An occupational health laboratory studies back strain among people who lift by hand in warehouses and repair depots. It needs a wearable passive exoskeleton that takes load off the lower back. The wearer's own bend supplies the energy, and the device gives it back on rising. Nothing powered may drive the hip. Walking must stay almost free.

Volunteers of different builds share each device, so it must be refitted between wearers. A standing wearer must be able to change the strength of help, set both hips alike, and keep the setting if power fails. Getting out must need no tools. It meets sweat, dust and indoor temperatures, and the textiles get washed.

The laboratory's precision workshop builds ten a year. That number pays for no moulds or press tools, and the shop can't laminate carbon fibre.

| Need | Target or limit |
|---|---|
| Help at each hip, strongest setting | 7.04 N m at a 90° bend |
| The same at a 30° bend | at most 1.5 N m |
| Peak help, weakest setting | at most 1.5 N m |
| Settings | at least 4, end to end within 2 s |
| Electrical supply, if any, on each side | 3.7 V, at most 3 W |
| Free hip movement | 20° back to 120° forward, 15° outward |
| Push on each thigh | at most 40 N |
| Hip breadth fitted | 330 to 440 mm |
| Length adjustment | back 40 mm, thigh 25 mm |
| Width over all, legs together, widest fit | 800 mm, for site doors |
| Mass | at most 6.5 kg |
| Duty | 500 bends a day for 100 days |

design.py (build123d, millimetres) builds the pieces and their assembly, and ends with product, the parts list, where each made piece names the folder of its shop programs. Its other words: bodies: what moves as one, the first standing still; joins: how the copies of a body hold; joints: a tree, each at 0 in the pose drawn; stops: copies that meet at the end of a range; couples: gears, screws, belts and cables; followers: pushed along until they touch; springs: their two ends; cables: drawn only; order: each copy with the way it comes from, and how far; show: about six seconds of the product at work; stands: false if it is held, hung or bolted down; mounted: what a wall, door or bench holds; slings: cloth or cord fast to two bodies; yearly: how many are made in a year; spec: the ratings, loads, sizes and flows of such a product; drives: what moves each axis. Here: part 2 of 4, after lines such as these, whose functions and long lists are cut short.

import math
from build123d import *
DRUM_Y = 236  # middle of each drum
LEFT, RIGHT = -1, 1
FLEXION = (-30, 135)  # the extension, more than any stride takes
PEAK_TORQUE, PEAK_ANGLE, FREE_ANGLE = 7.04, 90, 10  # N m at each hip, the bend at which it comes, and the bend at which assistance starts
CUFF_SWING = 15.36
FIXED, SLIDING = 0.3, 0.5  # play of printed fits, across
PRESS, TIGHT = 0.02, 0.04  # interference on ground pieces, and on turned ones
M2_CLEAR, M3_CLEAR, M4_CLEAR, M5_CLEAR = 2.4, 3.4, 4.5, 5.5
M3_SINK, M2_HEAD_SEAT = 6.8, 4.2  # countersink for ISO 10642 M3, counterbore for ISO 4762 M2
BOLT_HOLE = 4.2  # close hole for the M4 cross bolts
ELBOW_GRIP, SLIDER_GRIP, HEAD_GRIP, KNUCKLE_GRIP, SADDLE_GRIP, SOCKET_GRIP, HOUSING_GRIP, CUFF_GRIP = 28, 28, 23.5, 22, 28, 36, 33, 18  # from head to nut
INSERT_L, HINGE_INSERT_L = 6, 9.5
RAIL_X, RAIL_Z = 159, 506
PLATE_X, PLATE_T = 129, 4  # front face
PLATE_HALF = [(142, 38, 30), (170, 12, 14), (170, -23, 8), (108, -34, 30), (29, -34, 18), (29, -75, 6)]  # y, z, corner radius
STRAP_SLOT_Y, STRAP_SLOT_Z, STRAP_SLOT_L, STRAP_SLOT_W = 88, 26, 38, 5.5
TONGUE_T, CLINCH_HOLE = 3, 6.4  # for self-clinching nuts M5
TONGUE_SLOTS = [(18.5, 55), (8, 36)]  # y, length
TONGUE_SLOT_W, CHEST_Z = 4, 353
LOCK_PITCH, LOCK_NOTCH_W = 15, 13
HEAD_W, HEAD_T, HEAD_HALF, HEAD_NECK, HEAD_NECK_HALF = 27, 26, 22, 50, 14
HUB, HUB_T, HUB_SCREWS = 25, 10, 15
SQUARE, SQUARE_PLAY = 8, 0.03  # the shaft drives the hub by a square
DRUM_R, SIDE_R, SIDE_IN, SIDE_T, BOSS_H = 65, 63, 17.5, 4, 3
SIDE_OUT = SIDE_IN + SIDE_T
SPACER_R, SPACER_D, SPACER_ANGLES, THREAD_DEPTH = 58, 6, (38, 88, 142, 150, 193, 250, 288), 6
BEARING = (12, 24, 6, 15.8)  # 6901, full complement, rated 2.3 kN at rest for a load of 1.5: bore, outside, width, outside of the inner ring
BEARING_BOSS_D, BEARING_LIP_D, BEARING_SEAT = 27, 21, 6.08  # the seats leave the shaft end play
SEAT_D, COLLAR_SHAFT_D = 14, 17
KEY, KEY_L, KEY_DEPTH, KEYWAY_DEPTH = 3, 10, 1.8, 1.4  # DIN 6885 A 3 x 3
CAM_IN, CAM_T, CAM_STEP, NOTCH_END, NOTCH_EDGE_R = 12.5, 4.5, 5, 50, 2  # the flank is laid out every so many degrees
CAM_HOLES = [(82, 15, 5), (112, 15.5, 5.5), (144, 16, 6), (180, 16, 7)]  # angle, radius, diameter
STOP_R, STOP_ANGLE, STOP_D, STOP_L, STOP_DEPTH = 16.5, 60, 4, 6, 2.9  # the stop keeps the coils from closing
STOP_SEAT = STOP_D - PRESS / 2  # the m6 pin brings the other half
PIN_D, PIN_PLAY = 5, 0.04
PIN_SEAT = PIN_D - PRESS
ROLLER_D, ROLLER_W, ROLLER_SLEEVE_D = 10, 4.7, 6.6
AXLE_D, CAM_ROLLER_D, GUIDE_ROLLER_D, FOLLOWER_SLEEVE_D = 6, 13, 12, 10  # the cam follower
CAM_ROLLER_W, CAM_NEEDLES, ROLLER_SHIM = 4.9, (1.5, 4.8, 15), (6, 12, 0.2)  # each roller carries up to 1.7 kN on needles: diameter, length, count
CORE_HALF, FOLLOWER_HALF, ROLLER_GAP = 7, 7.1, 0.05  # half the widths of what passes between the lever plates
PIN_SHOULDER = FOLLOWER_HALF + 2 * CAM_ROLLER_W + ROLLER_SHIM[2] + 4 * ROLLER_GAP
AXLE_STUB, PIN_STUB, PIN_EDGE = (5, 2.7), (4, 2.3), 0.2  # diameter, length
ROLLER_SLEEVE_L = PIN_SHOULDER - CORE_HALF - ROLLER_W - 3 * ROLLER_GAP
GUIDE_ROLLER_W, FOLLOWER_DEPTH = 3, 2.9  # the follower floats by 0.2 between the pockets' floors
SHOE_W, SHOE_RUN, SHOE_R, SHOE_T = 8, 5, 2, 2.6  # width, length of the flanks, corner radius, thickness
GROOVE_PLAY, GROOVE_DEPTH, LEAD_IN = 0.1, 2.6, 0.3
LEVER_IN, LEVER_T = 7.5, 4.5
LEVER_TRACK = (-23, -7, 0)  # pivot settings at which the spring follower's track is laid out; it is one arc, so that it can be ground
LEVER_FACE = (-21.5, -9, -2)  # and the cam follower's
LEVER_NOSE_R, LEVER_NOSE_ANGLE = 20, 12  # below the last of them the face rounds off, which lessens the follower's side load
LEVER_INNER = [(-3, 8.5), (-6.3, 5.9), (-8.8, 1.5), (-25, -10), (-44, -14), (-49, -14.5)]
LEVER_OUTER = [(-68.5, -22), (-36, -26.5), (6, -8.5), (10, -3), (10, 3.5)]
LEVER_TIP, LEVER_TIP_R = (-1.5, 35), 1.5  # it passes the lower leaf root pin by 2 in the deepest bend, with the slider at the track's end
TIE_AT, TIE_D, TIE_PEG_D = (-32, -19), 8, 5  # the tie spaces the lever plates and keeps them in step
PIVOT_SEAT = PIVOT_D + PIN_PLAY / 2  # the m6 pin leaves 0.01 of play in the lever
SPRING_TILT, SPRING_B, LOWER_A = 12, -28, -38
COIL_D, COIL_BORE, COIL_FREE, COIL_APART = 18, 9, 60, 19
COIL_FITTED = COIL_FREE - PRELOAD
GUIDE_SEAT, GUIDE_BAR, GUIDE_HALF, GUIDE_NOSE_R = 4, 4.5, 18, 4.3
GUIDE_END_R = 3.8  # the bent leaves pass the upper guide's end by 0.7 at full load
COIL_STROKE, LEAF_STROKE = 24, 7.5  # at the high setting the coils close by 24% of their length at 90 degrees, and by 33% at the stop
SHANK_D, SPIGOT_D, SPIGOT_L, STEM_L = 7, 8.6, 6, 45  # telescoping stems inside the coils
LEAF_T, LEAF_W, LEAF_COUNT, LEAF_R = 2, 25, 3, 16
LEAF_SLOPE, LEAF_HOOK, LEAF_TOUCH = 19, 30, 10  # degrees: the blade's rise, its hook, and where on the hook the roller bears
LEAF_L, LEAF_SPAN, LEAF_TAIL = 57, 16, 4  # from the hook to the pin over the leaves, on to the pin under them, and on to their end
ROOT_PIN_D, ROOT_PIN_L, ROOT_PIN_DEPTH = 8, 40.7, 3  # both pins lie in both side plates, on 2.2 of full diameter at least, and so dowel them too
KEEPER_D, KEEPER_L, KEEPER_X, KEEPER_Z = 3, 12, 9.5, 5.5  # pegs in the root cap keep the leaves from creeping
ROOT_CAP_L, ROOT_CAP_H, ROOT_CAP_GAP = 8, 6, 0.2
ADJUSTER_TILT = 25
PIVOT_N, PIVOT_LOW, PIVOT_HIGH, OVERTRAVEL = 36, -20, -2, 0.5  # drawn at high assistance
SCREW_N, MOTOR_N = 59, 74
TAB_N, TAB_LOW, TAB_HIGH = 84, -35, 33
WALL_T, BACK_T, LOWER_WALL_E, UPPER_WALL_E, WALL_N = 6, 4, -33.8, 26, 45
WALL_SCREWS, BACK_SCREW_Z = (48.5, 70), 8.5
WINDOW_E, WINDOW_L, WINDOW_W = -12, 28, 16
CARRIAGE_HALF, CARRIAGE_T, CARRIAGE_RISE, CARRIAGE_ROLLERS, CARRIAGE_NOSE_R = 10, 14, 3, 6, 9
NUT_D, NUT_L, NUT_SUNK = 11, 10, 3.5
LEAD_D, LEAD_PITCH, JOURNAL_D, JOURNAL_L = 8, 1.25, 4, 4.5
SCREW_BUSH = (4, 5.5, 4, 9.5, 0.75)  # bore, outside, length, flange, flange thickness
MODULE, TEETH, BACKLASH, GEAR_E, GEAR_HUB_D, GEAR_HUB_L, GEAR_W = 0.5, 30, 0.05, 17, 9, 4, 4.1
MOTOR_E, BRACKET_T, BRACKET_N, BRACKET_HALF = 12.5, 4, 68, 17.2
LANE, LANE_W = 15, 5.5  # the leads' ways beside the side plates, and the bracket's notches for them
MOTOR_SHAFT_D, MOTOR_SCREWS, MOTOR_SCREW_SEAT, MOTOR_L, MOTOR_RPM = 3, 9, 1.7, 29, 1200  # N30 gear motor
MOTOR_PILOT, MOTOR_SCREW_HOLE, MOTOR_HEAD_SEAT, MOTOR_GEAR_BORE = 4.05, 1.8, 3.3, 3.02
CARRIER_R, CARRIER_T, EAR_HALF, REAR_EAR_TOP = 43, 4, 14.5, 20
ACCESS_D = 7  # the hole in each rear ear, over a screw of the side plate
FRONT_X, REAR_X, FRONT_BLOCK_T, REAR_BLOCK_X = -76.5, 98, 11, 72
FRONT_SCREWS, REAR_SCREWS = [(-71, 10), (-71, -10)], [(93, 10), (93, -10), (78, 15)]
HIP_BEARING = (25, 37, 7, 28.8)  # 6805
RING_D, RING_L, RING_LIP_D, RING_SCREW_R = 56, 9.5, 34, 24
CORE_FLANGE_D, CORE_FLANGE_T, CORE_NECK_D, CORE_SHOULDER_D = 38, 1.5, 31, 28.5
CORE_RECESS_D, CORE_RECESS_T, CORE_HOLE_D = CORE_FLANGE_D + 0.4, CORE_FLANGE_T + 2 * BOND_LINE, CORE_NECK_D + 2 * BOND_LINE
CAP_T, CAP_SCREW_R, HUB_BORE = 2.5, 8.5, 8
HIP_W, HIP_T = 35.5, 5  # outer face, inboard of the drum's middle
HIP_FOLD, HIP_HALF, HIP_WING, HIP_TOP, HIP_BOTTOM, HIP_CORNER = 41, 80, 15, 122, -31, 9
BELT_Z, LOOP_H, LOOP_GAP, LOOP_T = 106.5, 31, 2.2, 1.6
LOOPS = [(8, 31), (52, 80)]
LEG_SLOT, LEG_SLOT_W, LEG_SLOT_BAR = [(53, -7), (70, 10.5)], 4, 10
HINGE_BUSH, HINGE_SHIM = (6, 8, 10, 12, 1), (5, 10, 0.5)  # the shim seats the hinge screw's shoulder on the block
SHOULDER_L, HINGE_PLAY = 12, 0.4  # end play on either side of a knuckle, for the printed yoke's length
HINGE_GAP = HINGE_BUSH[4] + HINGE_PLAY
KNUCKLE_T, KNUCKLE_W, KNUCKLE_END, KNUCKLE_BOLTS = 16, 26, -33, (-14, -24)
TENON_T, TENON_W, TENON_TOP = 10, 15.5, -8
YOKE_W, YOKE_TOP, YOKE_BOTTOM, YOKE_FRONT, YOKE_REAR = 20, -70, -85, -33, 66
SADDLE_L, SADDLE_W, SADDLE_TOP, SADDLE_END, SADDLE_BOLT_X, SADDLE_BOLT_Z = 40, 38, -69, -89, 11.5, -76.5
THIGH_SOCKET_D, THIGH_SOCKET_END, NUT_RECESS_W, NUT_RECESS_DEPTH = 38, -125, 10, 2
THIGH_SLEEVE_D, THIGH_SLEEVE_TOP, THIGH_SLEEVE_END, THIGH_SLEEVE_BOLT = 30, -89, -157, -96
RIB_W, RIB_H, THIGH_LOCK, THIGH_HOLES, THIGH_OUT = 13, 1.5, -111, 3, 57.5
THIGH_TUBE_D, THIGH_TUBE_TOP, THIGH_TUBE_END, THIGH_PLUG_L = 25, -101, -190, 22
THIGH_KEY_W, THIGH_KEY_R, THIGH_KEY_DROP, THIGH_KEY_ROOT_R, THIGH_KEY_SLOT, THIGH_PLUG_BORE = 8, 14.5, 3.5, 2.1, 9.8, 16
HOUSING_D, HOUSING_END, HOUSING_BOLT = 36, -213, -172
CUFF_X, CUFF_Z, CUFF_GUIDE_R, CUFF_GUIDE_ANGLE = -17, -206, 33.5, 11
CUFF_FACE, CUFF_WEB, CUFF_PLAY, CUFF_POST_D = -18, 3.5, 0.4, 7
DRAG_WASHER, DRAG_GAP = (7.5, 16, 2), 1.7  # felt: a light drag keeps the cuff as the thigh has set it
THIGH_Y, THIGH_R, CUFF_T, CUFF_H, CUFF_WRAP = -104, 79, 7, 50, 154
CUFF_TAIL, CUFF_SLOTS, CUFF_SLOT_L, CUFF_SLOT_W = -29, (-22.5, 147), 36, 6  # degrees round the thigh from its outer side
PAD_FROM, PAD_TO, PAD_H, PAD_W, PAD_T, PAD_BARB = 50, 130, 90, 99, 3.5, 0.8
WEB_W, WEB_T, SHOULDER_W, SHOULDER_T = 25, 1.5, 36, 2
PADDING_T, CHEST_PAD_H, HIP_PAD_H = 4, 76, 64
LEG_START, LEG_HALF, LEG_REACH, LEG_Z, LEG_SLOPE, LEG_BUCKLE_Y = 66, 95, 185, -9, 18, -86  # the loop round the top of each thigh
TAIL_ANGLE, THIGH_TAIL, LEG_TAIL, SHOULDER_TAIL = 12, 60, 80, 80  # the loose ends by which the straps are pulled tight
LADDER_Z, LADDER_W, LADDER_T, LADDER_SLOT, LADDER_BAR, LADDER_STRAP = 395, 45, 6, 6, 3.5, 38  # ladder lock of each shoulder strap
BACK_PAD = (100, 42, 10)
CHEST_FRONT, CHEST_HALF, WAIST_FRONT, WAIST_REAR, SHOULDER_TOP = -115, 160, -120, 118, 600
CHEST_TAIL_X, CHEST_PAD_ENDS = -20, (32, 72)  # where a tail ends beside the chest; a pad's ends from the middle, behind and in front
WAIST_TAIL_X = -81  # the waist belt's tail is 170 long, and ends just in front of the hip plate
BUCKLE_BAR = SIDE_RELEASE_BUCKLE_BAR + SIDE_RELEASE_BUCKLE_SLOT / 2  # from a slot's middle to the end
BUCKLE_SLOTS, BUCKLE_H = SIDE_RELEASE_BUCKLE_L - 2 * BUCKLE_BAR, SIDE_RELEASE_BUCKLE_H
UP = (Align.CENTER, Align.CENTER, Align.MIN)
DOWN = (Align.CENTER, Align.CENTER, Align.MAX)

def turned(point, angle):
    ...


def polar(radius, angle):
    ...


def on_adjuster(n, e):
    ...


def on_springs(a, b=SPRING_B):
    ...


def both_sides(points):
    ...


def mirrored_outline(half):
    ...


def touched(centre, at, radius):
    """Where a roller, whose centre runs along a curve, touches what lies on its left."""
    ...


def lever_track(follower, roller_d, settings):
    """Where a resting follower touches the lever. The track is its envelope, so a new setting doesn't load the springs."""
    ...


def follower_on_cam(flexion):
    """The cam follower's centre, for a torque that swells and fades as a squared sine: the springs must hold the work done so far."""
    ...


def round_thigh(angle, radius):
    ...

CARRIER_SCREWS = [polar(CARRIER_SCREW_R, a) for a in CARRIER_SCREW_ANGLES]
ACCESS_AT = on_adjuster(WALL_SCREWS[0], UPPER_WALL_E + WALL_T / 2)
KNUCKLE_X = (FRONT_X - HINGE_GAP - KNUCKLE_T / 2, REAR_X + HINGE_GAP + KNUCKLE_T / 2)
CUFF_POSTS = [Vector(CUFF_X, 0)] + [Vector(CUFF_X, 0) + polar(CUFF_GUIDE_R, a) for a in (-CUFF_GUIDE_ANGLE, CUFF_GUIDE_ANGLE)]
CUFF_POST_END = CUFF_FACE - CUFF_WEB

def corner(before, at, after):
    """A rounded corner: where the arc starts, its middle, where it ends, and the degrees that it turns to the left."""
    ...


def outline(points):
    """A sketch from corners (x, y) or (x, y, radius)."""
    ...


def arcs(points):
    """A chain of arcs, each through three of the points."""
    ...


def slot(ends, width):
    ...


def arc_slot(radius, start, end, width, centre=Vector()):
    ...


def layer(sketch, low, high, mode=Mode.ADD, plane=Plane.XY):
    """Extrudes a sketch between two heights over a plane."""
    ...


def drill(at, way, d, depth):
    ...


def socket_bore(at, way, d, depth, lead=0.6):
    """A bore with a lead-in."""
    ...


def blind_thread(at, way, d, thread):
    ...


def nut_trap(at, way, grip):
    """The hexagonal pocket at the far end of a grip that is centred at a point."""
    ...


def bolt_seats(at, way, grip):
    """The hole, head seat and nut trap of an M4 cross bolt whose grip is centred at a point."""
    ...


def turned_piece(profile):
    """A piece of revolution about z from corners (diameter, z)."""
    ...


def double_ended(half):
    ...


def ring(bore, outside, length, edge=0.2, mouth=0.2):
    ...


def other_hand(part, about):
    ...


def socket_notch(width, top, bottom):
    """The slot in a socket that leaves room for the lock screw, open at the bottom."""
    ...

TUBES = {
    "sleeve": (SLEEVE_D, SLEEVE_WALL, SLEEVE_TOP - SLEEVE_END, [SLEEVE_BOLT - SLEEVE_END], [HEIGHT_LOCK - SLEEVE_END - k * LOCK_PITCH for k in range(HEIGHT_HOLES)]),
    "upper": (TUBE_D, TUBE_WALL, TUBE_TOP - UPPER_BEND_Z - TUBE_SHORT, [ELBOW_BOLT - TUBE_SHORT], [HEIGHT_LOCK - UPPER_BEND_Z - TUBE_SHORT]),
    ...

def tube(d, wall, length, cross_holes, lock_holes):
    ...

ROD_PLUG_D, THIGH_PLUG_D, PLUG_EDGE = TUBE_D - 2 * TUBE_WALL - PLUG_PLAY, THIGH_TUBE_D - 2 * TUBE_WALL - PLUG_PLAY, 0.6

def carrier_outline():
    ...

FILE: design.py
def carrier(inner):
    """z = 0 lies on the drum's left face."""
    with BuildPart() as plate:
        layer(carrier_outline(), 0, CARRIER_T)
        if inner:
            Hole(CORE_HOLE_D / 2)
            drill((0, 0, 0), (0, 0, 1), CORE_RECESS_D, CORE_RECESS_T)
            layer(slot([Vector(28, 0), Vector(38, 0)], 13), 0, CARRIER_T, Mode.SUBTRACT)
        else:
            boss, tip, reach = BEARING_BOSS_D / 2 + 0.1, 6.5, 38
            flank = math.degrees(math.acos((boss - tip) / reach))
            with BuildSketch():  # the window over the cam follower
                with BuildLine():
                    wide = ThreePointArc(polar(boss, flank), (-boss, 0), polar(boss, -flank))
                    narrow = ThreePointArc([Vector(reach, 0) + polar(tip, a) for a in (-flank, 0, flank)])
                    Line(wide @ 1, narrow @ 0)
                    Line(narrow @ 1, wide @ 0)
                make_face()
            extrude(amount=CARRIER_T, mode=Mode.SUBTRACT)
        with Locations(*FRONT_SCREWS, *REAR_SCREWS):
            Hole(M3_CLEAR / 2)
        with Locations(ACCESS_AT):
            Hole(ACCESS_D / 2)
        with Locations(*[p + Vector(0, 0, CARRIER_T) for p in CARRIER_SCREWS]):
            CounterSinkHole(M3_CLEAR / 2, M3_SINK / 2, counter_sink_angle=90)
    return plate.part


def make_left_outer_carrier():
    return carrier(inner=False)


def make_right_outer_carrier():
    return other_hand(carrier(inner=False), Plane.XY)


def make_right_inner_carrier():
    return carrier(inner=True)


def make_left_inner_carrier():
    return other_hand(carrier(inner=True), Plane.XY)


def hinge_block(side_view, screws, face, way):
    with BuildPart() as block:
        layer(outline(side_view), -SIDE_OUT, SIDE_OUT)
        for x, y in screws:
            for z in (-1, 1):
                drill((x, y, z * SIDE_OUT), (0, 0, -z), 4, INSERT_L + 2)
        drill((face, 0, 0), (way, 0, 0), 6, FRONT_BLOCK_T)
        drill((face, 0, 0), (way, 0, 0), HINGE_SHIM[1] + FIXED, HINGE_SHIM[2])
    return block.part


def make_front_hinge_block():
    back = FRONT_X + FRONT_BLOCK_T
    return hinge_block([(FRONT_X, -EAR_HALF, 2), (back, -EAR_HALF, 1), (back, EAR_HALF, 1), (FRONT_X, EAR_HALF, 2)], FRONT_SCREWS, FRONT_X, 1)


def make_rear_hinge_block():
    nook = on_adjuster(TAB_N + 0.3, TAB_HIGH + 0.9)  # it straddles the adjuster's corner
    slope = math.tan(math.radians(ADJUSTER_TILT))
    side_view = [(REAR_X, -EAR_HALF, 2), (REAR_X, EAR_HALF, 2), (87, EAR_HALF, 4), (81, REAR_EAR_TOP, 4), (REAR_BLOCK_X, REAR_EAR_TOP, 1),
                 (REAR_BLOCK_X, nook.Y + (nook.X - REAR_BLOCK_X) * slope, 1), (nook.X, nook.Y), (nook.X - (nook.Y + EAR_HALF) * slope, -EAR_HALF, 1)]
    return hinge_block(side_view, REAR_SCREWS, REAR_X, -1)


HUB_SEAT = HIP_W - HIP_BEARING[2] - SIDE_OUT  # the hip bearing's shoulder, from the drum's face
CORE_L, CORE_RECESS = HIP_W - SIDE_OUT - 0.2, BOSS_H + 0.2
HUB_CORE = [(BEARING_BOSS_D + 0.7, 0), (CORE_FLANGE_D, 0), (CORE_FLANGE_D, CORE_FLANGE_T), (CORE_NECK_D, CORE_FLANGE_T), (CORE_NECK_D, CARRIER_T),
            (CORE_SHOULDER_D, CARRIER_T + 0.75), (CORE_SHOULDER_D, HUB_SEAT), (HIP_BEARING[0], HUB_SEAT), (HIP_BEARING[0], CORE_L - 0.5), (HIP_BEARING[0] - 1, CORE_L),
            (HUB_BORE, CORE_L), (HUB_BORE, CORE_RECESS), (BEARING_BOSS_D + 0.1, CORE_RECESS), (BEARING_BOSS_D + 0.1, 0.3)]


def make_hub_core():
    with BuildPart() as core:
        add(turned_piece(HUB_CORE))
        with PolarLocations(CAP_SCREW_R, 6):
            Hole(3 / 2)
    return core.part


def make_hub_cap():
    with BuildPart() as cap:
        with BuildSketch():
            Circle(CORE_SHOULDER_D / 2)
            Circle(HUB_BORE / 2, mode=Mode.SUBTRACT)
            with PolarLocations(CAP_SCREW_R, 6):
                Circle(M3_CLEAR / 2, mode=Mode.SUBTRACT)
        extrude(amount=CAP_T)
    return cap.part


def make_hub_ring():
    with BuildPart() as hub:
        add(ring(RING_LIP_D, RING_D, RING_L, 0.5, 0))
        socket_bore((0, 0, RING_L), (0, 0, -1), HIP_BEARING[1] - PRESS, HIP_BEARING[2], 0.5)
        with PolarLocations(RING_SCREW_R, 6):
            Hole(3 / 2)
    return hub.part


WING_ANGLE = math.degrees(math.atan2(HIP_WING, HIP_HALF - HIP_FOLD))


def hip_line(depth, x):
    """A point of the hip plate's plan, so deep under its outer face. y is outboard."""
    fold = HIP_FOLD - depth * math.tan(math.radians(WING_ANGLE / 2))
    x = math.copysign(fold, x) if abs(x) == HIP_FOLD else x
    return x, -depth - max(abs(x) - fold, 0) * math.tan(math.radians(WING_ANGLE))


def hip_strip(near, far, stations):
    return outline([hip_line(near, x) for x in stations] + [hip_line(far, x) for x in reversed(stations)])


def make_hip_plate():
    face = mirrored_outline([(HIP_HALF, HIP_TOP, 2), (HIP_HALF, HIP_CORNER, 3), (HIP_FOLD, HIP_BOTTOM, 3)])
    tunnel = HIP_T + LOOP_GAP
    with BuildPart() as plate:
        layer(hip_strip(0, HIP_T, (-HIP_HALF, -HIP_FOLD, HIP_FOLD, HIP_HALF)), HIP_BOTTOM, HIP_TOP)
        for stations in LOOPS + [(-b, -a) for a, b in LOOPS]:  # belt loops
            layer(hip_strip(HIP_T - 1, tunnel + LOOP_T, stations), HIP_TOP - LOOP_H, HIP_TOP)
            layer(hip_strip(HIP_T, tunnel, stations), BELT_Z - WEB_W / 2 - 0.5, BELT_Z + WEB_W / 2 + 0.5, Mode.SUBTRACT)
        layer(outline(face), -1, 40, Mode.INTERSECT, Plane.XZ)
        for end in (-1, 1):  # slots for leg straps
            layer(slot([Vector(end * x, z) for x, z in LEG_SLOT], LEG_SLOT_W), -1, 40, Mode.SUBTRACT, Plane.XZ)
        with Locations(Plane.XZ.offset(HIP_T)):
            Hole(CORE_SHOULDER_D / 2 + 1.5)
            with PolarLocations(RING_SCREW_R, 6):
                CounterSinkHole(M3_CLEAR / 2, M3_SINK / 2, counter_sink_angle=90)
    return plate.part


def make_knuckle():
    """Its bore lies along x; the face at -x looks at the hinge block."""
    half = KNUCKLE_T / 2
    with BuildPart() as knuckle:
        with BuildSketch(Plane.YZ):
            Circle(KNUCKLE_W / 2)
            Rectangle(KNUCKLE_W, -KNUCKLE_END, align=(Align.CENTER, Align.MAX))
        extrude(amount=half, both=True)
        chamfer([e for e in knuckle.edges() if abs(e.center().X) > half - 0.1 and e.center().Z > KNUCKLE_END + 1], 1)
        socket_bore((-half, 0, 0), (1, 0, 0), HINGE_BUSH[1], KNUCKLE_T, 0.3)
        drill((SHOULDER_L - HINGE_GAP - HINGE_PLAY - half, 0, 0), (1, 0, 0), 11, KNUCKLE_T)
        with Locations((0, 0, TENON_TOP + 0.3)):
            Box(TENON_T + FIXED, TENON_W + FIXED, -KNUCKLE_END, align=DOWN, mode=Mode.SUBTRACT)
        for z in KNUCKLE_BOLTS:
            drill((0, -KNUCKLE_W, z), (0, 1, 0), M4_CLEAR, 2 * KNUCKLE_W)
            for side in (LEFT, RIGHT):
                nut_trap((0, 0, z), (0, side, 0), KNUCKLE_GRIP)  # either side takes the nut or the bolt's head, so that one knuckle serves front and rear
    return knuckle.part


def make_yoke():
    (front, rear), half = KNUCKLE_X, KNUCKLE_T / 2
    side_view = [(front - half, KNUCKLE_END), (front - half, KNUCKLE_END - 8, 6), (YOKE_FRONT - 5.5, YOKE_BOTTOM, 10), (YOKE_REAR + 6, YOKE_BOTTOM, 10),
                 (rear + half, KNUCKLE_END - 7, 6), (rear + half, KNUCKLE_END), (rear - half, KNUCKLE_END), (rear - half, KNUCKLE_END - 2, 2),
                 (YOKE_REAR, YOKE_TOP, 6), (YOKE_FRONT, YOKE_TOP, 6), (front + half, KNUCKLE_END - 2, 2), (front + half, KNUCKLE_END)]
    with BuildPart() as yoke:
        layer(outline(side_view), -YOKE_W / 2, YOKE_W / 2, plane=Plane.XZ)
        chamfer([e for e in yoke.edges() if abs(e.center().Y) > YOKE_W / 2 - 0.1 and e.center().Z < KNUCKLE_END - 0.1], 2)
        with Locations(*[(x, 0, TENON_TOP) for x in KNUCKLE_X]):
            Box(TENON_T, TENON_W, TENON_TOP - KNUCKLE_END, align=DOWN)
        chamfer(yoke.edges().group_by(Axis.Z)[-1], 0.6)
        with Locations(Plane.XZ):
            with Locations(*[(x, z) for x in KNUCKLE_X for z in KNUCKLE_BOLTS], *both_sides([(SADDLE_BOLT_X, SADDLE_BOLT_Z)])):
                Hole(M4_CLEAR / 2)
    return yoke.part


def make_thigh_socket():
    with BuildPart() as socket:
        with BuildSketch(Plane.XY.offset(SADDLE_END)):
            RectangleRounded(SADDLE_L, SADDLE_W + 0.4, 3)
        extrude(amount=SADDLE_TOP - SADDLE_END)
        fillet(socket.edges().group_by(Axis.Z)[-1] + socket.edges().group_by(Axis.Z)[0], 2.5)
        with Locations((0, 0, THIGH_SOCKET_END)):
            Cylinder(THIGH_SOCKET_D / 2, YOKE_BOTTOM - THIGH_SOCKET_END, align=UP)
        fillet(socket.edges().sort_by(Axis.Z)[0], 1.5)
        with Locations((0, 0, YOKE_BOTTOM)):
            Box(2 * SADDLE_L, YOKE_W + FIXED, SADDLE_L, align=UP, mode=Mode.SUBTRACT)
        socket_bore((0, 0, THIGH_SOCKET_END), (0, 0, 1), THIGH_SLEEVE_D + FIXED, THIGH_SLEEVE_TOP - THIGH_SOCKET_END)
        layer(socket_notch(RIB_W + 2, THIGH_SLEEVE_BOLT - 10, THIGH_SOCKET_END), -SADDLE_W, 0, Mode.SUBTRACT, Plane.XZ)
        bolt_seats((0, 0, THIGH_SLEEVE_BOLT), (1, 0, 0), SOCKET_GRIP)
        for x in (-SADDLE_BOLT_X, SADDLE_BOLT_X):
            bolt_seats((x, 0, SADDLE_BOLT_Z), (0, 1, 0), SADDLE_GRIP)
        nuts = [Vector(x, SADDLE_BOLT_Z) for x in (-SADDLE_BOLT_X, SADDLE_BOLT_X)]
        layer(slot(nuts, NUT_RECESS_W), SADDLE_W / 2 - NUT_RECESS_DEPTH, SADDLE_W, Mode.SUBTRACT, Plane.XZ)
    return socket.part


def make_thigh_sleeve():
    """It hangs from z = 0. Its rib faces +x and has a row of holes for the lock screw."""
    d, end, bolt = THIGH_SLEEVE_D, THIGH_SLEEVE_END - THIGH_SLEEVE_TOP, THIGH_SLEEVE_BOLT - THIGH_SLEEVE_TOP
    with BuildPart() as sleeve:
        Cylinder(d / 2, -end, align=DOWN)
        chamfer(sleeve.edges().sort_by(Axis.Z)[-1], 0.5)
        layer(outline(mirrored_outline([(RIB_W / 2, end), (RIB_W / 2, bolt - 4, 0.45 * RIB_W)])), 0, d / 2 + RIB_H, plane=Plane.YZ)
        socket_bore((0, 0, end), (0, 0, 1), THIGH_TUBE_D + SLIDING - 0.1, -end, 0.5)
        with Locations((0, 0, THIGH_TUBE_TOP - THIGH_KEY_DROP + SLIDING - THIGH_SLEEVE_TOP)):
            Box(THIGH_KEY_R + FIXED / 2, THIGH_KEY_W + SLIDING, -end, align=(Align.MIN, Align.CENTER, Align.MAX), mode=Mode.SUBTRACT)
        drill((0, -d, bolt), (0, 1, 0), BOLT_HOLE, 2 * d)
        for k in range(THIGH_HOLES):
            drill((0, 0, THIGH_LOCK - THIGH_SLEEVE_TOP - k * LOCK_PITCH), (1, 0, 0), M4_CLEAR, d)
    return sleeve.part


def key_slot():
    """The way of the plug's key through the thigh tube's wall, open at the top."""
    top = THIGH_TUBE_TOP - THIGH_TUBE_END
    return slot([Vector(0, top - THIGH_PLUG_L), Vector(0, top + THIGH_KEY_W)], THIGH_KEY_SLOT)


def make_thigh_tube():
    with BuildPart() as piece:
        add(tube(*TUBES["thigh"]))
        layer(key_slot(), 0, THIGH_TUBE_D, Mode.SUBTRACT, Plane.YZ)
    return piece.part


def make_thigh_plug():
    """Bonded into the thigh tube's top. The lock screw draws the sleeve's rib down on its key"""
    with BuildPart() as plug:
        with BuildSketch(Plane.XY.offset(-THIGH_PLUG_L)) as keyed:
            Circle(THIGH_PLUG_D / 2)
            RectangleRounded(THIGH_KEY_R, THIGH_KEY_W, PLUG_EDGE + 0.1, align=(Align.MIN, Align.CENTER))
            fillet([v for v in keyed.vertices() if 0 < v.X < THIGH_PLUG_D / 2], THIGH_KEY_ROOT_R)
        extrude(amount=THIGH_PLUG_L - THIGH_KEY_DROP)
        Cylinder(THIGH_PLUG_D / 2, THIGH_KEY_DROP, align=DOWN)
        Hole(THIGH_PLUG_BORE / 2)
        drill((0, 0, THIGH_LOCK - THIGH_TUBE_TOP), (1, 0, 0), 4, THIGH_KEY_R)
    return plug.part


WASHER_T, LARGE_WASHER = 0.8, (4.3, 12, 1)  # ISO 7089 M4 and ISO 7093 M4
CUFF_NUT_SEAT = CUFF_POST_END - LARGE_WASHER[2] + CUFF_GRIP


def make_right_cuff_housing():
    foot = [(CUFF_X - 13.5, CUFF_Z - 13.5, 13.4), (23, CUFF_Z - 13.5, 5), (23, CUFF_Z + 13.5, 5), (CUFF_X - 13.5, CUFF_Z + 13.5, 13.4)]
    posts = [p + Vector(0, CUFF_Z) for p in CUFF_POSTS]
    with BuildPart() as base:
        layer(outline(foot), -CUFF_NUT_SEAT, -CUFF_FACE - CUFF_PLAY, plane=Plane.XZ)
        chamfer(base.edges().group_by(Axis.Y)[-1], 2)
    with BuildPart() as housing:
        with Locations((0, 0, HOUSING_END)):
            Cylinder(HOUSING_D / 2 - 0.5, THIGH_SLEEVE_END - HOUSING_END, align=UP, rotation=(0, 0, -90))
        chamfer(housing.edges().filter_by(GeomType.CIRCLE), 2)
        layer(slot([posts[0], posts[0] - Vector(0, 10)], 14), -HOUSING_D, -CUFF_NUT_SEAT, Mode.SUBTRACT, Plane.XZ)  # room for the nuts
        layer(slot(posts[1:], 13), -HOUSING_D, -CUFF_NUT_SEAT, Mode.SUBTRACT, Plane.XZ)
        add(base.part)
        drill((CUFF_X, CUFF_FACE, CUFF_Z), (0, 1, 0), DRAG_WASHER[1] + SLIDING, DRAG_GAP)
        for post in posts:
            with Locations(Plane((post.X, CUFF_POST_END, post.Y), z_dir=(0, 1, 0))):
                Cylinder(CUFF_POST_D / 2, CUFF_WEB + DRAG_GAP, align=UP)  # the cuff turns on these posts, not on the bolts
                Hole(BOLT_HOLE / 2)
        socket_bore((0, 0, THIGH_SLEEVE_END), (0, 0, -1), THIGH_TUBE_D + FIXED, THIGH_SLEEVE_END - THIGH_TUBE_END)
        bolt_seats((0, 0, HOUSING_BOLT), (1, 0, 0), HOUSING_GRIP)
    return housing.part


def make_left_cuff_housing():
    return other_hand(make_right_cuff_housing(), Plane.XZ)


def make_drag_washer():
    return ring(*DRAG_WASHER, edge=0, mouth=0)


def make_cuff_arm():
    """z = 0 is the height of its pivot."""
    outer = THIGH_R + CUFF_T
    reach = CUFF_GUIDE_ANGLE + CUFF_SWING / 2 - math.degrees(SLIDING / 2 / CUFF_GUIDE_R)
    with BuildPart() as arm:
        with BuildSketch():
            with BuildLine():
                inside = ThreePointArc([round_thigh(a, THIGH_R) for a in (CUFF_TAIL, 90, CUFF_WRAP)])
                outside = ThreePointArc([round_thigh(a, outer) for a in (25, 90, CUFF_WRAP)])
                Line(inside @ 1, outside @ 1)
                Polyline(outside @ 0, (-19, CUFF_FACE), (23, CUFF_FACE), round_thigh(CUFF_TAIL, outer), inside @ 0)
            make_face()
        extrude(amount=CUFF_H / 2, both=True)
        ends = [e for e in arm.edges().filter_by(GeomType.LINE) if abs(e.length - CUFF_T) < 0.01]
        fillet(ends, 5)
        for angle in CUFF_SLOTS:
            plane = Plane(round_thigh(angle, THIGH_R - 2), x_dir=(0, 0, 1), z_dir=polar(1, 90 + angle))
            with BuildSketch(plane):
                SlotOverall(CUFF_SLOT_L, CUFF_SLOT_W)
            extrude(amount=CUFF_T + 6, mode=Mode.SUBTRACT)
        for width, start in ((CUFF_POST_D + SLIDING, CUFF_FACE), (LARGE_WASHER[1] + 1, CUFF_FACE - CUFF_WEB)):
            drill((CUFF_X, start, 0), (0, -1, 0), width, 14)
            layer(arc_slot(CUFF_GUIDE_R, -reach, reach, width, CUFF_POSTS[0]), -start, 14 - start, Mode.SUBTRACT, Plane.XZ)
    return arm.part


def make_cuff_pad():
    """It snaps over the cuff arm's edges; z is the thigh's axis."""
    face, floor, lip, edge = THIGH_R - PAD_T, THIGH_R - 0.1, THIGH_R + CUFF_T + 0.1, CUFF_H / 2 + 0.1
    half = [(face, PAD_H / 2, 1.5), (face + 5, PAD_H / 2, 2), (face + 7, edge + 6, 8), (lip + 2, edge + 3, 1), (lip + 2, edge + 0.4),
            (lip + 0.4, CUFF_H / 2 - PAD_BARB), (lip, CUFF_H / 2 - PAD_BARB), (lip, edge), (floor, edge)]
    section = half + [(p[0], -p[1], *p[2:]) for p in reversed(half)]
    with BuildPart() as pad:
        revolve(Plane.XZ.rotated((0, 0, 90 + PAD_FROM)) * outline(section), Axis.Z, PAD_TO - PAD_FROM)
        with BuildSketch(Plane.YZ):
            RectangleRounded(PAD_W, PAD_H, 10)
        extrude(amount=-2 * THIGH_R, mode=Mode.INTERSECT)
    return pad.part

# ======================================================================= Textiles
def beside(path, gap):
    """A path of corners (x, y, radius), moved to its left."""
    moved = []
    for k, p in enumerate(path):
        a, b = (path[k - 1], p) if k else (p, path[1])
        way = (Vector(*b[:2]) - Vector(*a[:2])).normalized()
        turn = corner(path[k - 1], p, path[k + 1])[3] if 0 < k < len(path) - 1 else 0
        at = Vector(*p[:2]) + turned(tuple(way), 90 + turn / 2) * gap / math.cos(math.radians(turn / 2))
        moved.append((at.X, at.Y, p[2] - math.copysign(1, turn) * gap if turn else 0))
    return moved


def eye(at, angle, hand, bar, depth, t=WEB_T, loose=0):
    """A strap's end, from its sewn or loose tail round a bar and through the slot at a point. The strap runs on at the angle, on the left (hand = 1) or right of the bar."""
    over, r = depth / 2 + t / 2 + 0.05, 1.5 * t
    under, sewn, reach = min(-over, over - 4.2 * t), over - t - 0.1, polar(loose, -TAIL_ANGLE)
    tail = [(bar + 2 + reach.X, under + reach.Y, 0)] if loose else [(bar + 19, sewn, 0), (bar + 10, sewn, r)]
    corners = [*tail, (bar + 2, under, r), (0, under, r), (0, over, r)]
    return [(*tuple(Vector(at) + turned((u, hand * v), angle))[:2], radius) for u, v, radius in corners]


def run_on(path, angle, length, radius):
    """The path with a further corner, so far on at the angle."""
    return path + [(*tuple(Vector(*path[-1][:2]) + polar(length, angle))[:2], radius)]


SHOULDER_X, LADDER_PITCH = CHEST_FRONT - (WEB_T + SHOULDER_T) / 2, LADDER_SLOT + LADDER_BAR
LADDER_X = SHOULDER_X - (LADDER_T + SHOULDER_T) / 2 - 0.05


def ladder_eye(way, loose=0):
    """The eye in a ladder lock's upper (1) or lower (-1) slot."""
    return eye((LADDER_X, LADDER_Z + way * LADDER_PITCH), 90 * way, -way, LADDER_SLOT / 2 + LADDER_BAR, LADDER_T, SHOULDER_T, loose)


def shoulder_path():
    start = eye((PLATE_X + PLATE_T / 2, RAIL_Z + STRAP_SLOT_Z), 90, 1, PLATE_HALF[0][1] - STRAP_SLOT_Z, PLATE_T, SHOULDER_T)
    return start + [(start[-1][0], SHOULDER_TOP - 16, 24), (-20, SHOULDER_TOP + 12, 75), (SHOULDER_X, 470, 150)] + ladder_eye(1)[::-1]


BUCKLE_HALF = BUCKLE_H / 2 + WEB_T / 2 + 0.1  # a strap's middle beside its buckle's
CHEST_BUCKLE = (CHEST_FRONT - BUCKLE_HALF, 0)
WAIST_BUCKLE = (WAIST_FRONT - BUCKLE_HALF, 0)
THIGH_BUCKLE_ANGLE = -118
THIGH_BUCKLE = round_thigh(THIGH_BUCKLE_ANGLE, THIGH_R + BUCKLE_HALF)


CHEST_EYE = eye((PLATE_X - TONGUE_T / 2, TONGUE_SLOTS[0][0]), 90, 1, 7, TONGUE_T)
ROUND_CHEST = [(CHEST_EYE[-1][0], CHEST_HALF, 80), (CHEST_FRONT + 45, CHEST_HALF, 80), (CHEST_FRONT, CHEST_HALF - 30, 25)]


def chest_path():
    """From the tongue round the chest and through the buckle. The tail lies back along the strap, over the shoulder strap's end."""
    bight = eye((CHEST_BUCKLE[0], BUCKLE_SLOTS / 2), 90, -1, BUCKLE_BAR, BUCKLE_H)[2:]
    tail = beside([(CHEST_TAIL_X, CHEST_HALF, 0), *ROUND_CHEST[1:], (CHEST_FRONT, STRAP_SLOT_Y - SHOULDER_W, 0)], -WEB_T - SHOULDER_T - FIXED)
    return CHEST_EYE + ROUND_CHEST + bight[::-1] + [(*tail[-1][:2], WEB_W)] + tail[-2::-1]


def chest_pad_path():
    return beside([(CHEST_EYE[-1][0], CHEST_PAD_ENDS[0], 0), *ROUND_CHEST, (CHEST_FRONT, CHEST_PAD_ENDS[1], 0)], (WEB_T + PADDING_T) / 2)


def waist_half(depth):
    """The belt's way along the right hip plate, so deep under its face, from the back to the front."""
    def at(x, radius):
        x, y = hip_line(depth, x)
        return x, DRUM_Y - HIP_W + y, radius
    return [at(WAIST_REAR, 50), at(HIP_FOLD, 12), at(-HIP_FOLD, 12), at(WAIST_FRONT, 52)]


def waist_path():
    """Sewn at the buckle's socket, on the left. The tail lies back along the belt, clear of the cuffs when the thighs rise."""
    depth = HIP_T + LOOP_GAP / 2
    belt, end = waist_half(depth), hip_line(depth, WAIST_TAIL_X)
    half = belt + eye((WAIST_BUCKLE[0], BUCKLE_SLOTS / 2), 90, -1, BUCKLE_BAR, BUCKLE_H)[::-1]
    tail = beside([(end[0], DRUM_Y - HIP_W + end[1], 0), belt[-1], (WAIST_FRONT, 2 * WEB_W, 0)], -WEB_T - FIXED)
    return [(x, -y, r) for x, y, r in reversed(half)] + half[:-2] + [(*tail[-1][:2], WEB_W)] + tail[-2::-1]


def hip_pad_path():
    belt = waist_half(HIP_T + LOOP_GAP / 2)
    return beside([(WAIST_REAR, 70, 0), *belt, (WAIST_FRONT, 110, 0)], LOOP_GAP / 2 + LOOP_T + PADDING_T / 2)


def thigh_path(k):
    """From the cuff arm's rear (0) or inner (1) slot to the buckle behind the thigh."""
    hand = 1 - 2 * k
    heading, toward = CUFF_SLOTS[k] + 180 * k, THIGH_BUCKLE_ANGLE + 180 * (1 - k)
    start = eye(round_thigh(CUFF_SLOTS[k], THIGH_R + CUFF_T / 2), heading, hand, 10.5, CUFF_T + 1)
    end = eye(THIGH_BUCKLE + polar(BUCKLE_SLOTS / 2, toward), toward, hand, BUCKLE_BAR, BUCKLE_H, loose=k * THIGH_TAIL)
    return run_on(start, heading, 46, 26) + run_on(end, toward, 32, 26)[::-1]


LEG_BUCKLE_X = LEG_HALF + (BUCKLE_H + WEB_T) / 2 + 0.05
LEG_ROOT = [(*hip_line(HIP_T + 1.5 * WEB_T + 0.05, x), r) for x, r in ((LEG_START, 0), (LEG_HALF, 16))]
LEG_SLOTS = (LEG_BUCKLE_Y + BUCKLE_SLOTS / 2, LEG_BUCKLE_Y - BUCKLE_SLOTS / 2)
LEG_FALL = math.tan(math.radians(LEG_SLOPE))
LEG_BUCKLE_Z = LEG_Z + (LEG_SLOTS[1] - LEG_ROOT[0][1]) * LEG_FALL
# The right loop: from the hip plate's rear to the buckle's socket, and from its front round the thigh to the plug
LEG_PATHS = (LEG_ROOT + eye((LEG_BUCKLE_X, LEG_SLOTS[0]), 90, 1, BUCKLE_BAR, BUCKLE_H)[::-1],
             [(-x, y, r) for x, y, r in LEG_ROOT] + [(-LEG_HALF, -LEG_REACH, 90), (LEG_HALF, -LEG_REACH, 70)]
             + eye((LEG_BUCKLE_X, LEG_SLOTS[1]), -90, -1, BUCKLE_BAR, BUCKLE_H, loose=LEG_TAIL)[::-1])

# Each textile: its way seen along its width, its thickness and its width. Loose tails stand straight
TEXTILES = {
    "shoulder_strap": (shoulder_path(), SHOULDER_T, SHOULDER_W),
    "shoulder_pull_strap": (ladder_eye(-1, SHOULDER_TAIL) + [(SHOULDER_X, CHEST_Z - WEB_W / 2, 0)], SHOULDER_T, SHOULDER_W),
    "chest_strap": (chest_path(), WEB_T, WEB_W),
    "chest_pad": (chest_pad_path(), PADDING_T, CHEST_PAD_H),
    "waist_belt": (waist_path(), WEB_T, WEB_W),
    "hip_pad": (hip_pad_path(), PADDING_T, HIP_PAD_H),
    "leg_strap_tab": (run_on(eye((0, 0), 0, 1, LEG_SLOT_BAR, HIP_T), 0, LEG_SLOT_BAR + 22, 0), WEB_T, WEB_W),
    "rear_thigh_strap": (thigh_path(0), WEB_T, WEB_W),
    "inner_thigh_strap": (thigh_path(1), WEB_T, WEB_W),
}


def textile(path, thickness, width):
    with BuildPart() as piece:
        layer(outline(beside(path, thickness / 2) + beside(path, -thickness / 2)[::-1]), -width / 2, width / 2)
    return piece.part


def make_shoulder_strap():
    return textile(*TEXTILES["shoulder_strap"])


def make_shoulder_pull_strap():
    return textile(*TEXTILES["shoulder_pull_strap"])


def make_chest_strap():
    return textile(*TEXTILES["chest_strap"])


def make_chest_pad():
    return textile(*TEXTILES["chest_pad"])


def make_waist_belt():
    return textile(*TEXTILES["waist_belt"])


def make_hip_pad():
    return textile(*TEXTILES["hip_pad"])


def make_leg_strap_tab():
    return textile(*TEXTILES["leg_strap_tab"])


def leg_loop_strap(k):
    """The loop slants down from the hip plate to the inside of the thigh, and keeps the belt from riding up."""
    with BuildPart() as strap:
        add(textile(LEG_PATHS[k], WEB_T, 2 * LEG_REACH))
        with Locations(Pos(0, LEG_SLOTS[k], LEG_BUCKLE_Z) * Rot(LEG_SLOPE, 0, 0)):
            Box(3 * LEG_HALF, 3 * LEG_REACH, WEB_W * math.cos(math.radians(LEG_SLOPE)), mode=Mode.INTERSECT)
    return strap.part


def make_right_leg_buckle_strap():
    return leg_loop_strap(0)


def make_left_leg_buckle_strap():
    return other_hand(leg_loop_strap(0), Plane.YZ)


def make_right_leg_strap():
    return leg_loop_strap(1)


def make_left_leg_strap():
    return other_hand(leg_loop_strap(1), Plane.YZ)


def make_rear_thigh_strap():
    return textile(*TEXTILES["rear_thigh_strap"])


def make_inner_thigh_strap():
    return textile(*TEXTILES["inner_thigh_strap"])


def make_back_pad():
    with BuildPart() as pad:
        with BuildSketch():
            RectangleRounded(*BACK_PAD[:2], 12)
        extrude(amount=BACK_PAD[2])
    return pad.part


# ======================================================================= Torque module: cam, lever and springs
SHAFT_END, SHAFT_TAIL, SHAFT_THREAD = HEAD_W + HUB_T - 0.2, -SIDE_IN - BEARING[2], 10
SHAFT_HALF = [(COLLAR_SHAFT_D, CAM_IN - 0.3), (COLLAR_SHAFT_D - 0.6, CAM_IN), (SEAT_D + PRESS, CAM_IN), (SEAT_D + PRESS, SIDE_IN - 0.4), (SEAT_D - 0.6, SIDE_IN), (BEARING[0], SIDE_IN)]
SHAFT = ([(0, SHAFT_TAIL), (BEARING[0] - 1, SHAFT_TAIL), (BEARING[0], SHAFT_TAIL + 0.5)] + [(d, -z) for d, z in reversed(SHAFT_HALF)]
         + SHAFT_HALF + [(BEARING[0], SHAFT_END - 0.5), (BEARING[0] - 1, SHAFT_END), (0, SHAFT_END)])
KEY_SEATS = [(SEAT_D / 2 - KEY_DEPTH, z * (CAM_IN + CAM_T - KEY_L / 2 - 0.3)) for z in (-1, 1)]  # floor, middle


def make_output_shaft():
    with BuildPart() as shaft:
        add(turned_piece(SHAFT))
        for floor, z in KEY_SEATS:
            with BuildSketch(Plane.YZ.offset(floor)):
                with Locations((0, z)):
                    SlotOverall(KEY_L, KEY - PRESS, rotation=90)
            extrude(amount=COLLAR_SHAFT_D, mode=Mode.SUBTRACT)
        with BuildSketch(Plane.XY.offset(HEAD_W)):
            Circle(COLLAR_SHAFT_D / 2)
            Rectangle(SQUARE - SQUARE_PLAY, SQUARE - SQUARE_PLAY, mode=Mode.SUBTRACT)
        extrude(amount=HUB_T, mode=Mode.SUBTRACT)
        blind_thread((0, 0, SHAFT_END), (0, 0, -1), 4, SHAFT_THREAD)
    return shaft.part


def make_cam():
    """The notch leaves the hip free from full extension to a slight bend. At the high setting the flank then gives 1, 4.9, 7 and 4.8 N m
    at 30, 60, 90 and 120 degrees; the lower settings scale this curve down, to a peak of 1.2 N m.
    """
    # The two cams of a drum, like its two levers, are pinned together and have their races ground as a pair, so that they share the load
    flank = [touched(follower_on_cam, a, -CAM_ROLLER_D / 2) for a in range(FREE_ANGLE, 2 * PEAK_ANGLE - FREE_ANGLE + 1, CAM_STEP)]
    base, crest = flank[0].length, flank[-1].length
    with BuildPart() as cam:
        with BuildSketch() as disc:
            with BuildLine():
                arcs([*flank, polar(crest, 90), polar(crest, NOTCH_END)])
                dwell = ThreePointArc(flank[0], polar(base, 0), polar(base, 2 - FLEXION[0]))
                TangentArc(dwell @ 1, polar(crest, NOTCH_END), tangent=dwell % 1)
            make_face()
            fillet(disc.vertices().sort_by_distance(polar(crest, NOTCH_END))[0], NOTCH_EDGE_R)
        extrude(amount=CAM_T, dir=(0, 0, 1))
        Hole(SEAT_D / 2)
        chamfer([e for e in cam.edges().filter_by(GeomType.CIRCLE) if abs(e.radius - SEAT_D / 2) < 0.01], 0.4)
        with Locations((SEAT_D / 2 + KEYWAY_DEPTH, 0)):
            Box(SEAT_D / 2, KEY, CAM_T, align=(Align.MAX, Align.CENTER, Align.MIN), mode=Mode.SUBTRACT)
        for angle, radius, d in CAM_HOLES:
            with Locations(*[polar(radius, a) for a in sorted({angle, 360 - angle})]):
                Hole(d / 2)
        with Locations(polar(STOP_R, STOP_ANGLE)):
            Hole(STOP_SEAT / 2)
    return cam.part


def lever_races():
    """Three points each of the face for the cam follower, and of the track for the spring follower."""
    return lever_track(follower_on_cam(0), CAM_ROLLER_D, LEVER_FACE), lever_track(on_springs(LOWER_A), ROLLER_D, LEVER_TRACK)


def make_lever():
    """The origin is its pivot; it lies as at the high setting."""
    face, track = lever_races()
    with BuildPart() as lever:
        with BuildSketch() as plate:
            with BuildLine():
                last = arcs(face)[-1]
                nose = JernArc(last @ 1, last % 1, LEVER_NOSE_R, LEVER_NOSE_ANGLE)
                Line(nose @ 1, LEVER_INNER[0])
                arcs(LEVER_INNER + track)
                Line(track[-1], LEVER_OUTER[0])
                arcs(LEVER_OUTER)
                Polyline(LEVER_OUTER[-1], LEVER_TIP, face[0])
            make_face()
            fillet(plate.vertices().sort_by_distance(LEVER_INNER[0])[0], 2.2)
            fillet(plate.vertices().sort_by_distance(LEVER_TIP)[0], LEVER_TIP_R)
        extrude(amount=LEVER_T, dir=(0, 0, 1))
        Hole(PIVOT_SEAT / 2)
        with Locations(TIE_AT):
            Hole(TIE_PEG_D / 2)
        chamfer([e for e in lever.edges() if e.is_closed], 0.4)
    return lever.part


TIE_END = LEVER_IN + LEVER_T - 0.2
TIE_HALF = [(TIE_D, LEVER_IN), (TIE_PEG_D + PRESS, LEVER_IN), (TIE_PEG_D + PRESS, TIE_END - 0.4), (TIE_PEG_D - 0.6, TIE_END), (0, TIE_END)]


def make_lever_tie():
    return double_ended(TIE_HALF)


# Plain turned rings: bore, outside, length
RINGS = {
    "track_roller": (PIN_D + PIN_PLAY, ROLLER_D, ROLLER_W),
    "cam_roller": (AXLE_D + 2 * CAM_NEEDLES[0] + PIN_PLAY / 2, CAM_ROLLER_D, CAM_ROLLER_W),
    "guide_roller": (AXLE_STUB[0] + PIN_PLAY / 2, GUIDE_ROLLER_D, GUIDE_ROLLER_W),
    "roller_sleeve": (PIN_D + 0.1, ROLLER_SLEEVE_D, ROLLER_SLEEVE_L),
    "follower_sleeve": (AXLE_D + 0.1, FOLLOWER_SLEEVE_D, 2 * FOLLOWER_HALF),
}


def make_track_roller():
    return ring(*RINGS["track_roller"])


def make_cam_roller():
    return ring(*RINGS["cam_roller"])


def make_guide_roller():
    return ring(*RINGS["guide_roller"])


def make_roller_sleeve():
    return ring(*RINGS["roller_sleeve"])


def make_follower_sleeve():
    return ring(*RINGS["follower_sleeve"])


def stepped_pin(d, stub):
    """Half of a pin's profile, from its shoulder out to its end."""
    end = PIN_SHOULDER + stub[1]
    return [(d, PIN_SHOULDER), (stub[0], PIN_SHOULDER), (stub[0], end - LEAD_IN), (stub[0] - 2 * LEAD_IN, end), (0, end)]


AXLE_HALF, FOLLOWER_PIN_HALF = stepped_pin(AXLE_D, AXLE_STUB), stepped_pin(PIN_D, PIN_STUB)
ROOT_PIN_HALF = [(ROOT_PIN_D, ROOT_PIN_L / 2 - PIN_EDGE), (ROOT_PIN_D - 2 * PIN_EDGE, ROOT_PIN_L / 2), (0, ROOT_PIN_L / 2)]


def make_follower_axle():
    return double_ended(AXLE_HALF)


def make_follower_pin():
    return double_ended(FOLLOWER_PIN_HALF)


def make_leaf_root_pin():
    return double_ended(ROOT_PIN_HALF)


SHOE_BORE = PIN_STUB[0] - 0.1


def make_guide_shoe():
    with BuildPart() as shoe:
        with BuildSketch():
            RectangleRounded(SHOE_W, SHOE_RUN + 2 * SHOE_R, SHOE_R)
        extrude(amount=SHOE_T)
        Hole(SHOE_BORE / 2)
    return shoe.part


def make_spring_guide():
    """The origin is its follower's pin; the coils sit on the face at +y."""
    back, flare = GUIDE_SEAT - GUIDE_BAR, 7.5
    side_view = mirrored_outline([(GUIDE_HALF, GUIDE_SEAT, 0.5), (GUIDE_HALF, back, GUIDE_END_R), (flare, back, 3.5), (GUIDE_NOSE_R - 1, -GUIDE_NOSE_R, 4)])
    with BuildPart() as guide:
        layer(outline(side_view), -CORE_HALF, CORE_HALF)
        Hole(PIN_SEAT / 2)
        for x in (-COIL_APART / 2, COIL_APART / 2):
            drill((x, GUIDE_SEAT, 0), (0, -1, 0), SHANK_D, GUIDE_SEAT + GUIDE_NOSE_R)
    return guide.part


SLEEVE_L = COIL_FITTED - COIL_STROKE - SPIGOT_L


def spigot(bore, length):
    """The profile of a bush that is pressed into a spring guide and centres a coil."""
    return [(bore, -GUIDE_BAR), (SHANK_D - 0.6, -GUIDE_BAR), (SHANK_D + TIGHT, 0.5 - GUIDE_BAR), (SHANK_D + TIGHT, 0), (SPIGOT_D, 0),
            (SPIGOT_D, length - 0.3), (SPIGOT_D - 0.6, length), (bore, length)]


STEM_BUSH, GUIDE_SLEEVE = spigot(PIN_SEAT, SPIGOT_L), spigot(PIN_D + 0.1, SLEEVE_L)


def make_stem_bush():
    return turned_piece(STEM_BUSH)


def make_guide_sleeve():
    return turned_piece(GUIDE_SLEEVE)


LEAF_STEP = polar(LEAF_T / math.cos(math.radians(LEAF_HOOK / 2)), 90 + LEAF_HOOK / 2)  # from one leaf to the next
LEAF_KNEE = Vector(-(LEAF_R + LEAF_T / 2) * math.tan(math.radians(LEAF_HOOK / 2)), LEAF_R + LEAF_T / 2)
LEAF_TIP = LEAF_KNEE + polar(1.5 - LEAF_KNEE.X, 180 + LEAF_HOOK)
LEAF_PATH = [(LEAF_L + LEAF_SPAN + LEAF_TAIL, LEAF_KNEE.Y, 0), (LEAF_KNEE.X, LEAF_KNEE.Y, LEAF_R + LEAF_T / 2), (LEAF_TIP.X, LEAF_TIP.Y, 0)]


def leaf_slots():
    """Each leaf lies a little ahead of the one under it, so the pegs go through slots."""
    return [slot([Vector(LEAF_L + KEEPER_X - k * LEAF_STEP.X, z) for k in (0, LEAF_COUNT - 1)], KEEPER_D + 0.2) for z in (-KEEPER_Z, KEEPER_Z)]


def make_leaf_spring():
    """The origin is the centre of its hook. At the high setting it takes 610 MPa at 90 degrees and 820 at the stop, in plain strip."""
    with BuildPart() as leaf:
        layer(outline(beside(LEAF_PATH, LEAF_T / 2) + beside(LEAF_PATH, -LEAF_T / 2)[::-1]), -LEAF_W / 2, LEAF_W / 2)
        for opening in leaf_slots():
            layer(opening, -2 * LEAF_R, 0, Mode.SUBTRACT, Plane.XZ)
    return leaf.part


def end_threads(x, z):
    """M3 threads in both ends of a bar that lies along y between the side plates."""
    for y in (-1, 1):
        blind_thread((x, y * SIDE_IN, z), (0, -y, 0), 3, THREAD_DEPTH)


def make_leaf_root_cap():
    with BuildPart() as cap:
        Box(ROOT_CAP_L, 2 * SIDE_IN, ROOT_CAP_H, align=UP)
        with GridLocations(0, 2 * KEEPER_Z, 1, 2):
            Hole((KEEPER_D - PRESS) / 2)
        end_threads(0, ROOT_CAP_H / 2)
    return cap.part


def make_rim_spacer():
    with BuildPart() as spacer:
        Cylinder(SPACER_D / 2, 2 * SIDE_IN)
        chamfer(spacer.edges().filter_by(GeomType.CIRCLE), 0.3)
        for z in (-1, 1):
            blind_thread((0, 0, z * SIDE_IN), (0, 0, -z), 3, THREAD_DEPTH)
        drill((SPACER_D, 0, 0), (-1, 0, 0), 3, 2 * SPACER_D)  # M3 for cover and hatch
    return spacer.part


# ======================================================================= Torque module: pivot adjuster
BACK_N = TAB_N - BACK_T
BACK_SCREWS = [(e, z) for e in (LOWER_WALL_E + WALL_T / 2, UPPER_WALL_E + WALL_T / 2, MOTOR_E + BRACKET_T / 2) for z in (-BACK_SCREW_Z, BACK_SCREW_Z)]
BACK_SCREW_SINK, BACK_THREAD = 2.1, 5
LEAD_FOOT = LOWER_WALL_E + WALL_T + SCREW_BUSH[4]
LEAD_START = LEAD_FOOT + NUT_SUNK - OVERTRAVEL  # a plain collar below the thread puts up to 1 kN on the bush's flange
LEAD_SCREW = [(0, LEAD_FOOT - JOURNAL_L), (JOURNAL_D - 0.7, LEAD_FOOT - JOURNAL_L), (JOURNAL_D - 0.03, LEAD_FOOT - JOURNAL_L + 0.4), (JOURNAL_D - 0.03, LEAD_FOOT),
              (LEAD_D - 0.4, LEAD_FOOT), (LEAD_D, LEAD_FOOT + 0.2), (LEAD_D, GEAR_E - 0.8), (LEAD_D - 1.6, GEAR_E), (JOURNAL_D - 0.03, GEAR_E),
              (JOURNAL_D - 0.03, UPPER_WALL_E + JOURNAL_L - 0.9), (JOURNAL_D - 0.7, UPPER_WALL_E + JOURNAL_L - 0.5), (0, UPPER_WALL_E + JOURNAL_L - 0.5)]
CARRIAGE_FRONT = SCREW_N - PIVOT_N - CARRIAGE_T / 2


def back_threads(z):
    for y in (-BACK_SCREW_Z, BACK_SCREW_Z):
        blind_thread((BACK_N, y, z), (-1, 0, 0), 2, BACK_THREAD)


def make_adjuster_end_wall():
    with BuildPart() as wall:
        with Locations((WALL_N, 0)):
            Box(BACK_N - WALL_N, 2 * SIDE_IN, WALL_T, align=(Align.MIN, Align.CENTER, Align.MIN))
        with Locations((SCREW_N, 0)):
            Hole(SCREW_BUSH[1] / 2)
        chamfer(wall.edges().filter_by(GeomType.CIRCLE), 0.3)
        for n in WALL_SCREWS:
            end_threads(n, WALL_T / 2)
        back_threads(WALL_T / 2)
    return wall.part


def make_adjuster_back_wall():
    with BuildPart() as wall:
        with BuildSketch():
            with Locations((LOWER_WALL_E, 0)):
                Rectangle(UPPER_WALL_E + WALL_T - LOWER_WALL_E, 2 * SIDE_IN - 0.2, align=(Align.MIN, Align.CENTER))
            with Locations((WINDOW_E, 0)):
                SlotOverall(WINDOW_L, WINDOW_W, mode=Mode.SUBTRACT)
            with Locations((GEAR_E + GEAR_HUB_L + GEAR_W / 2, 0)):
                SlotOverall(WINDOW_L - 4, GEAR_W + 1, rotation=90, mode=Mode.SUBTRACT)
        extrude(amount=BACK_T)
        with Locations(*[(e, z, BACK_T) for e, z in BACK_SCREWS]):
            CounterBoreHole(M2_CLEAR / 2, M2_HEAD_SEAT / 2, BACK_SCREW_SINK)
    return wall.part


def make_motor_bracket():
    with BuildPart() as bracket:
        with Locations((BRACKET_N, 0)):
            Box(BACK_N - BRACKET_N, 2 * BRACKET_HALF, BRACKET_T, align=(Align.MIN, Align.CENTER, Align.MIN))
        with Locations((MOTOR_N, 0, BRACKET_T)):
            Hole(MOTOR_PILOT / 2)  # centres the gearbox by its boss
            with GridLocations(0, MOTOR_SCREWS, 1, 2):
                CounterBoreHole(MOTOR_SCREW_HOLE / 2, MOTOR_HEAD_SEAT / 2, BRACKET_T - MOTOR_SCREW_SEAT)
        for side in (LEFT, RIGHT):
            layer(slot([Vector(MOTOR_N, side * LANE), Vector(MOTOR_N, side * (BRACKET_HALF + 1))], LANE_W), 0, BRACKET_T, Mode.SUBTRACT)
        back_threads(BRACKET_T / 2)
    return bracket.part
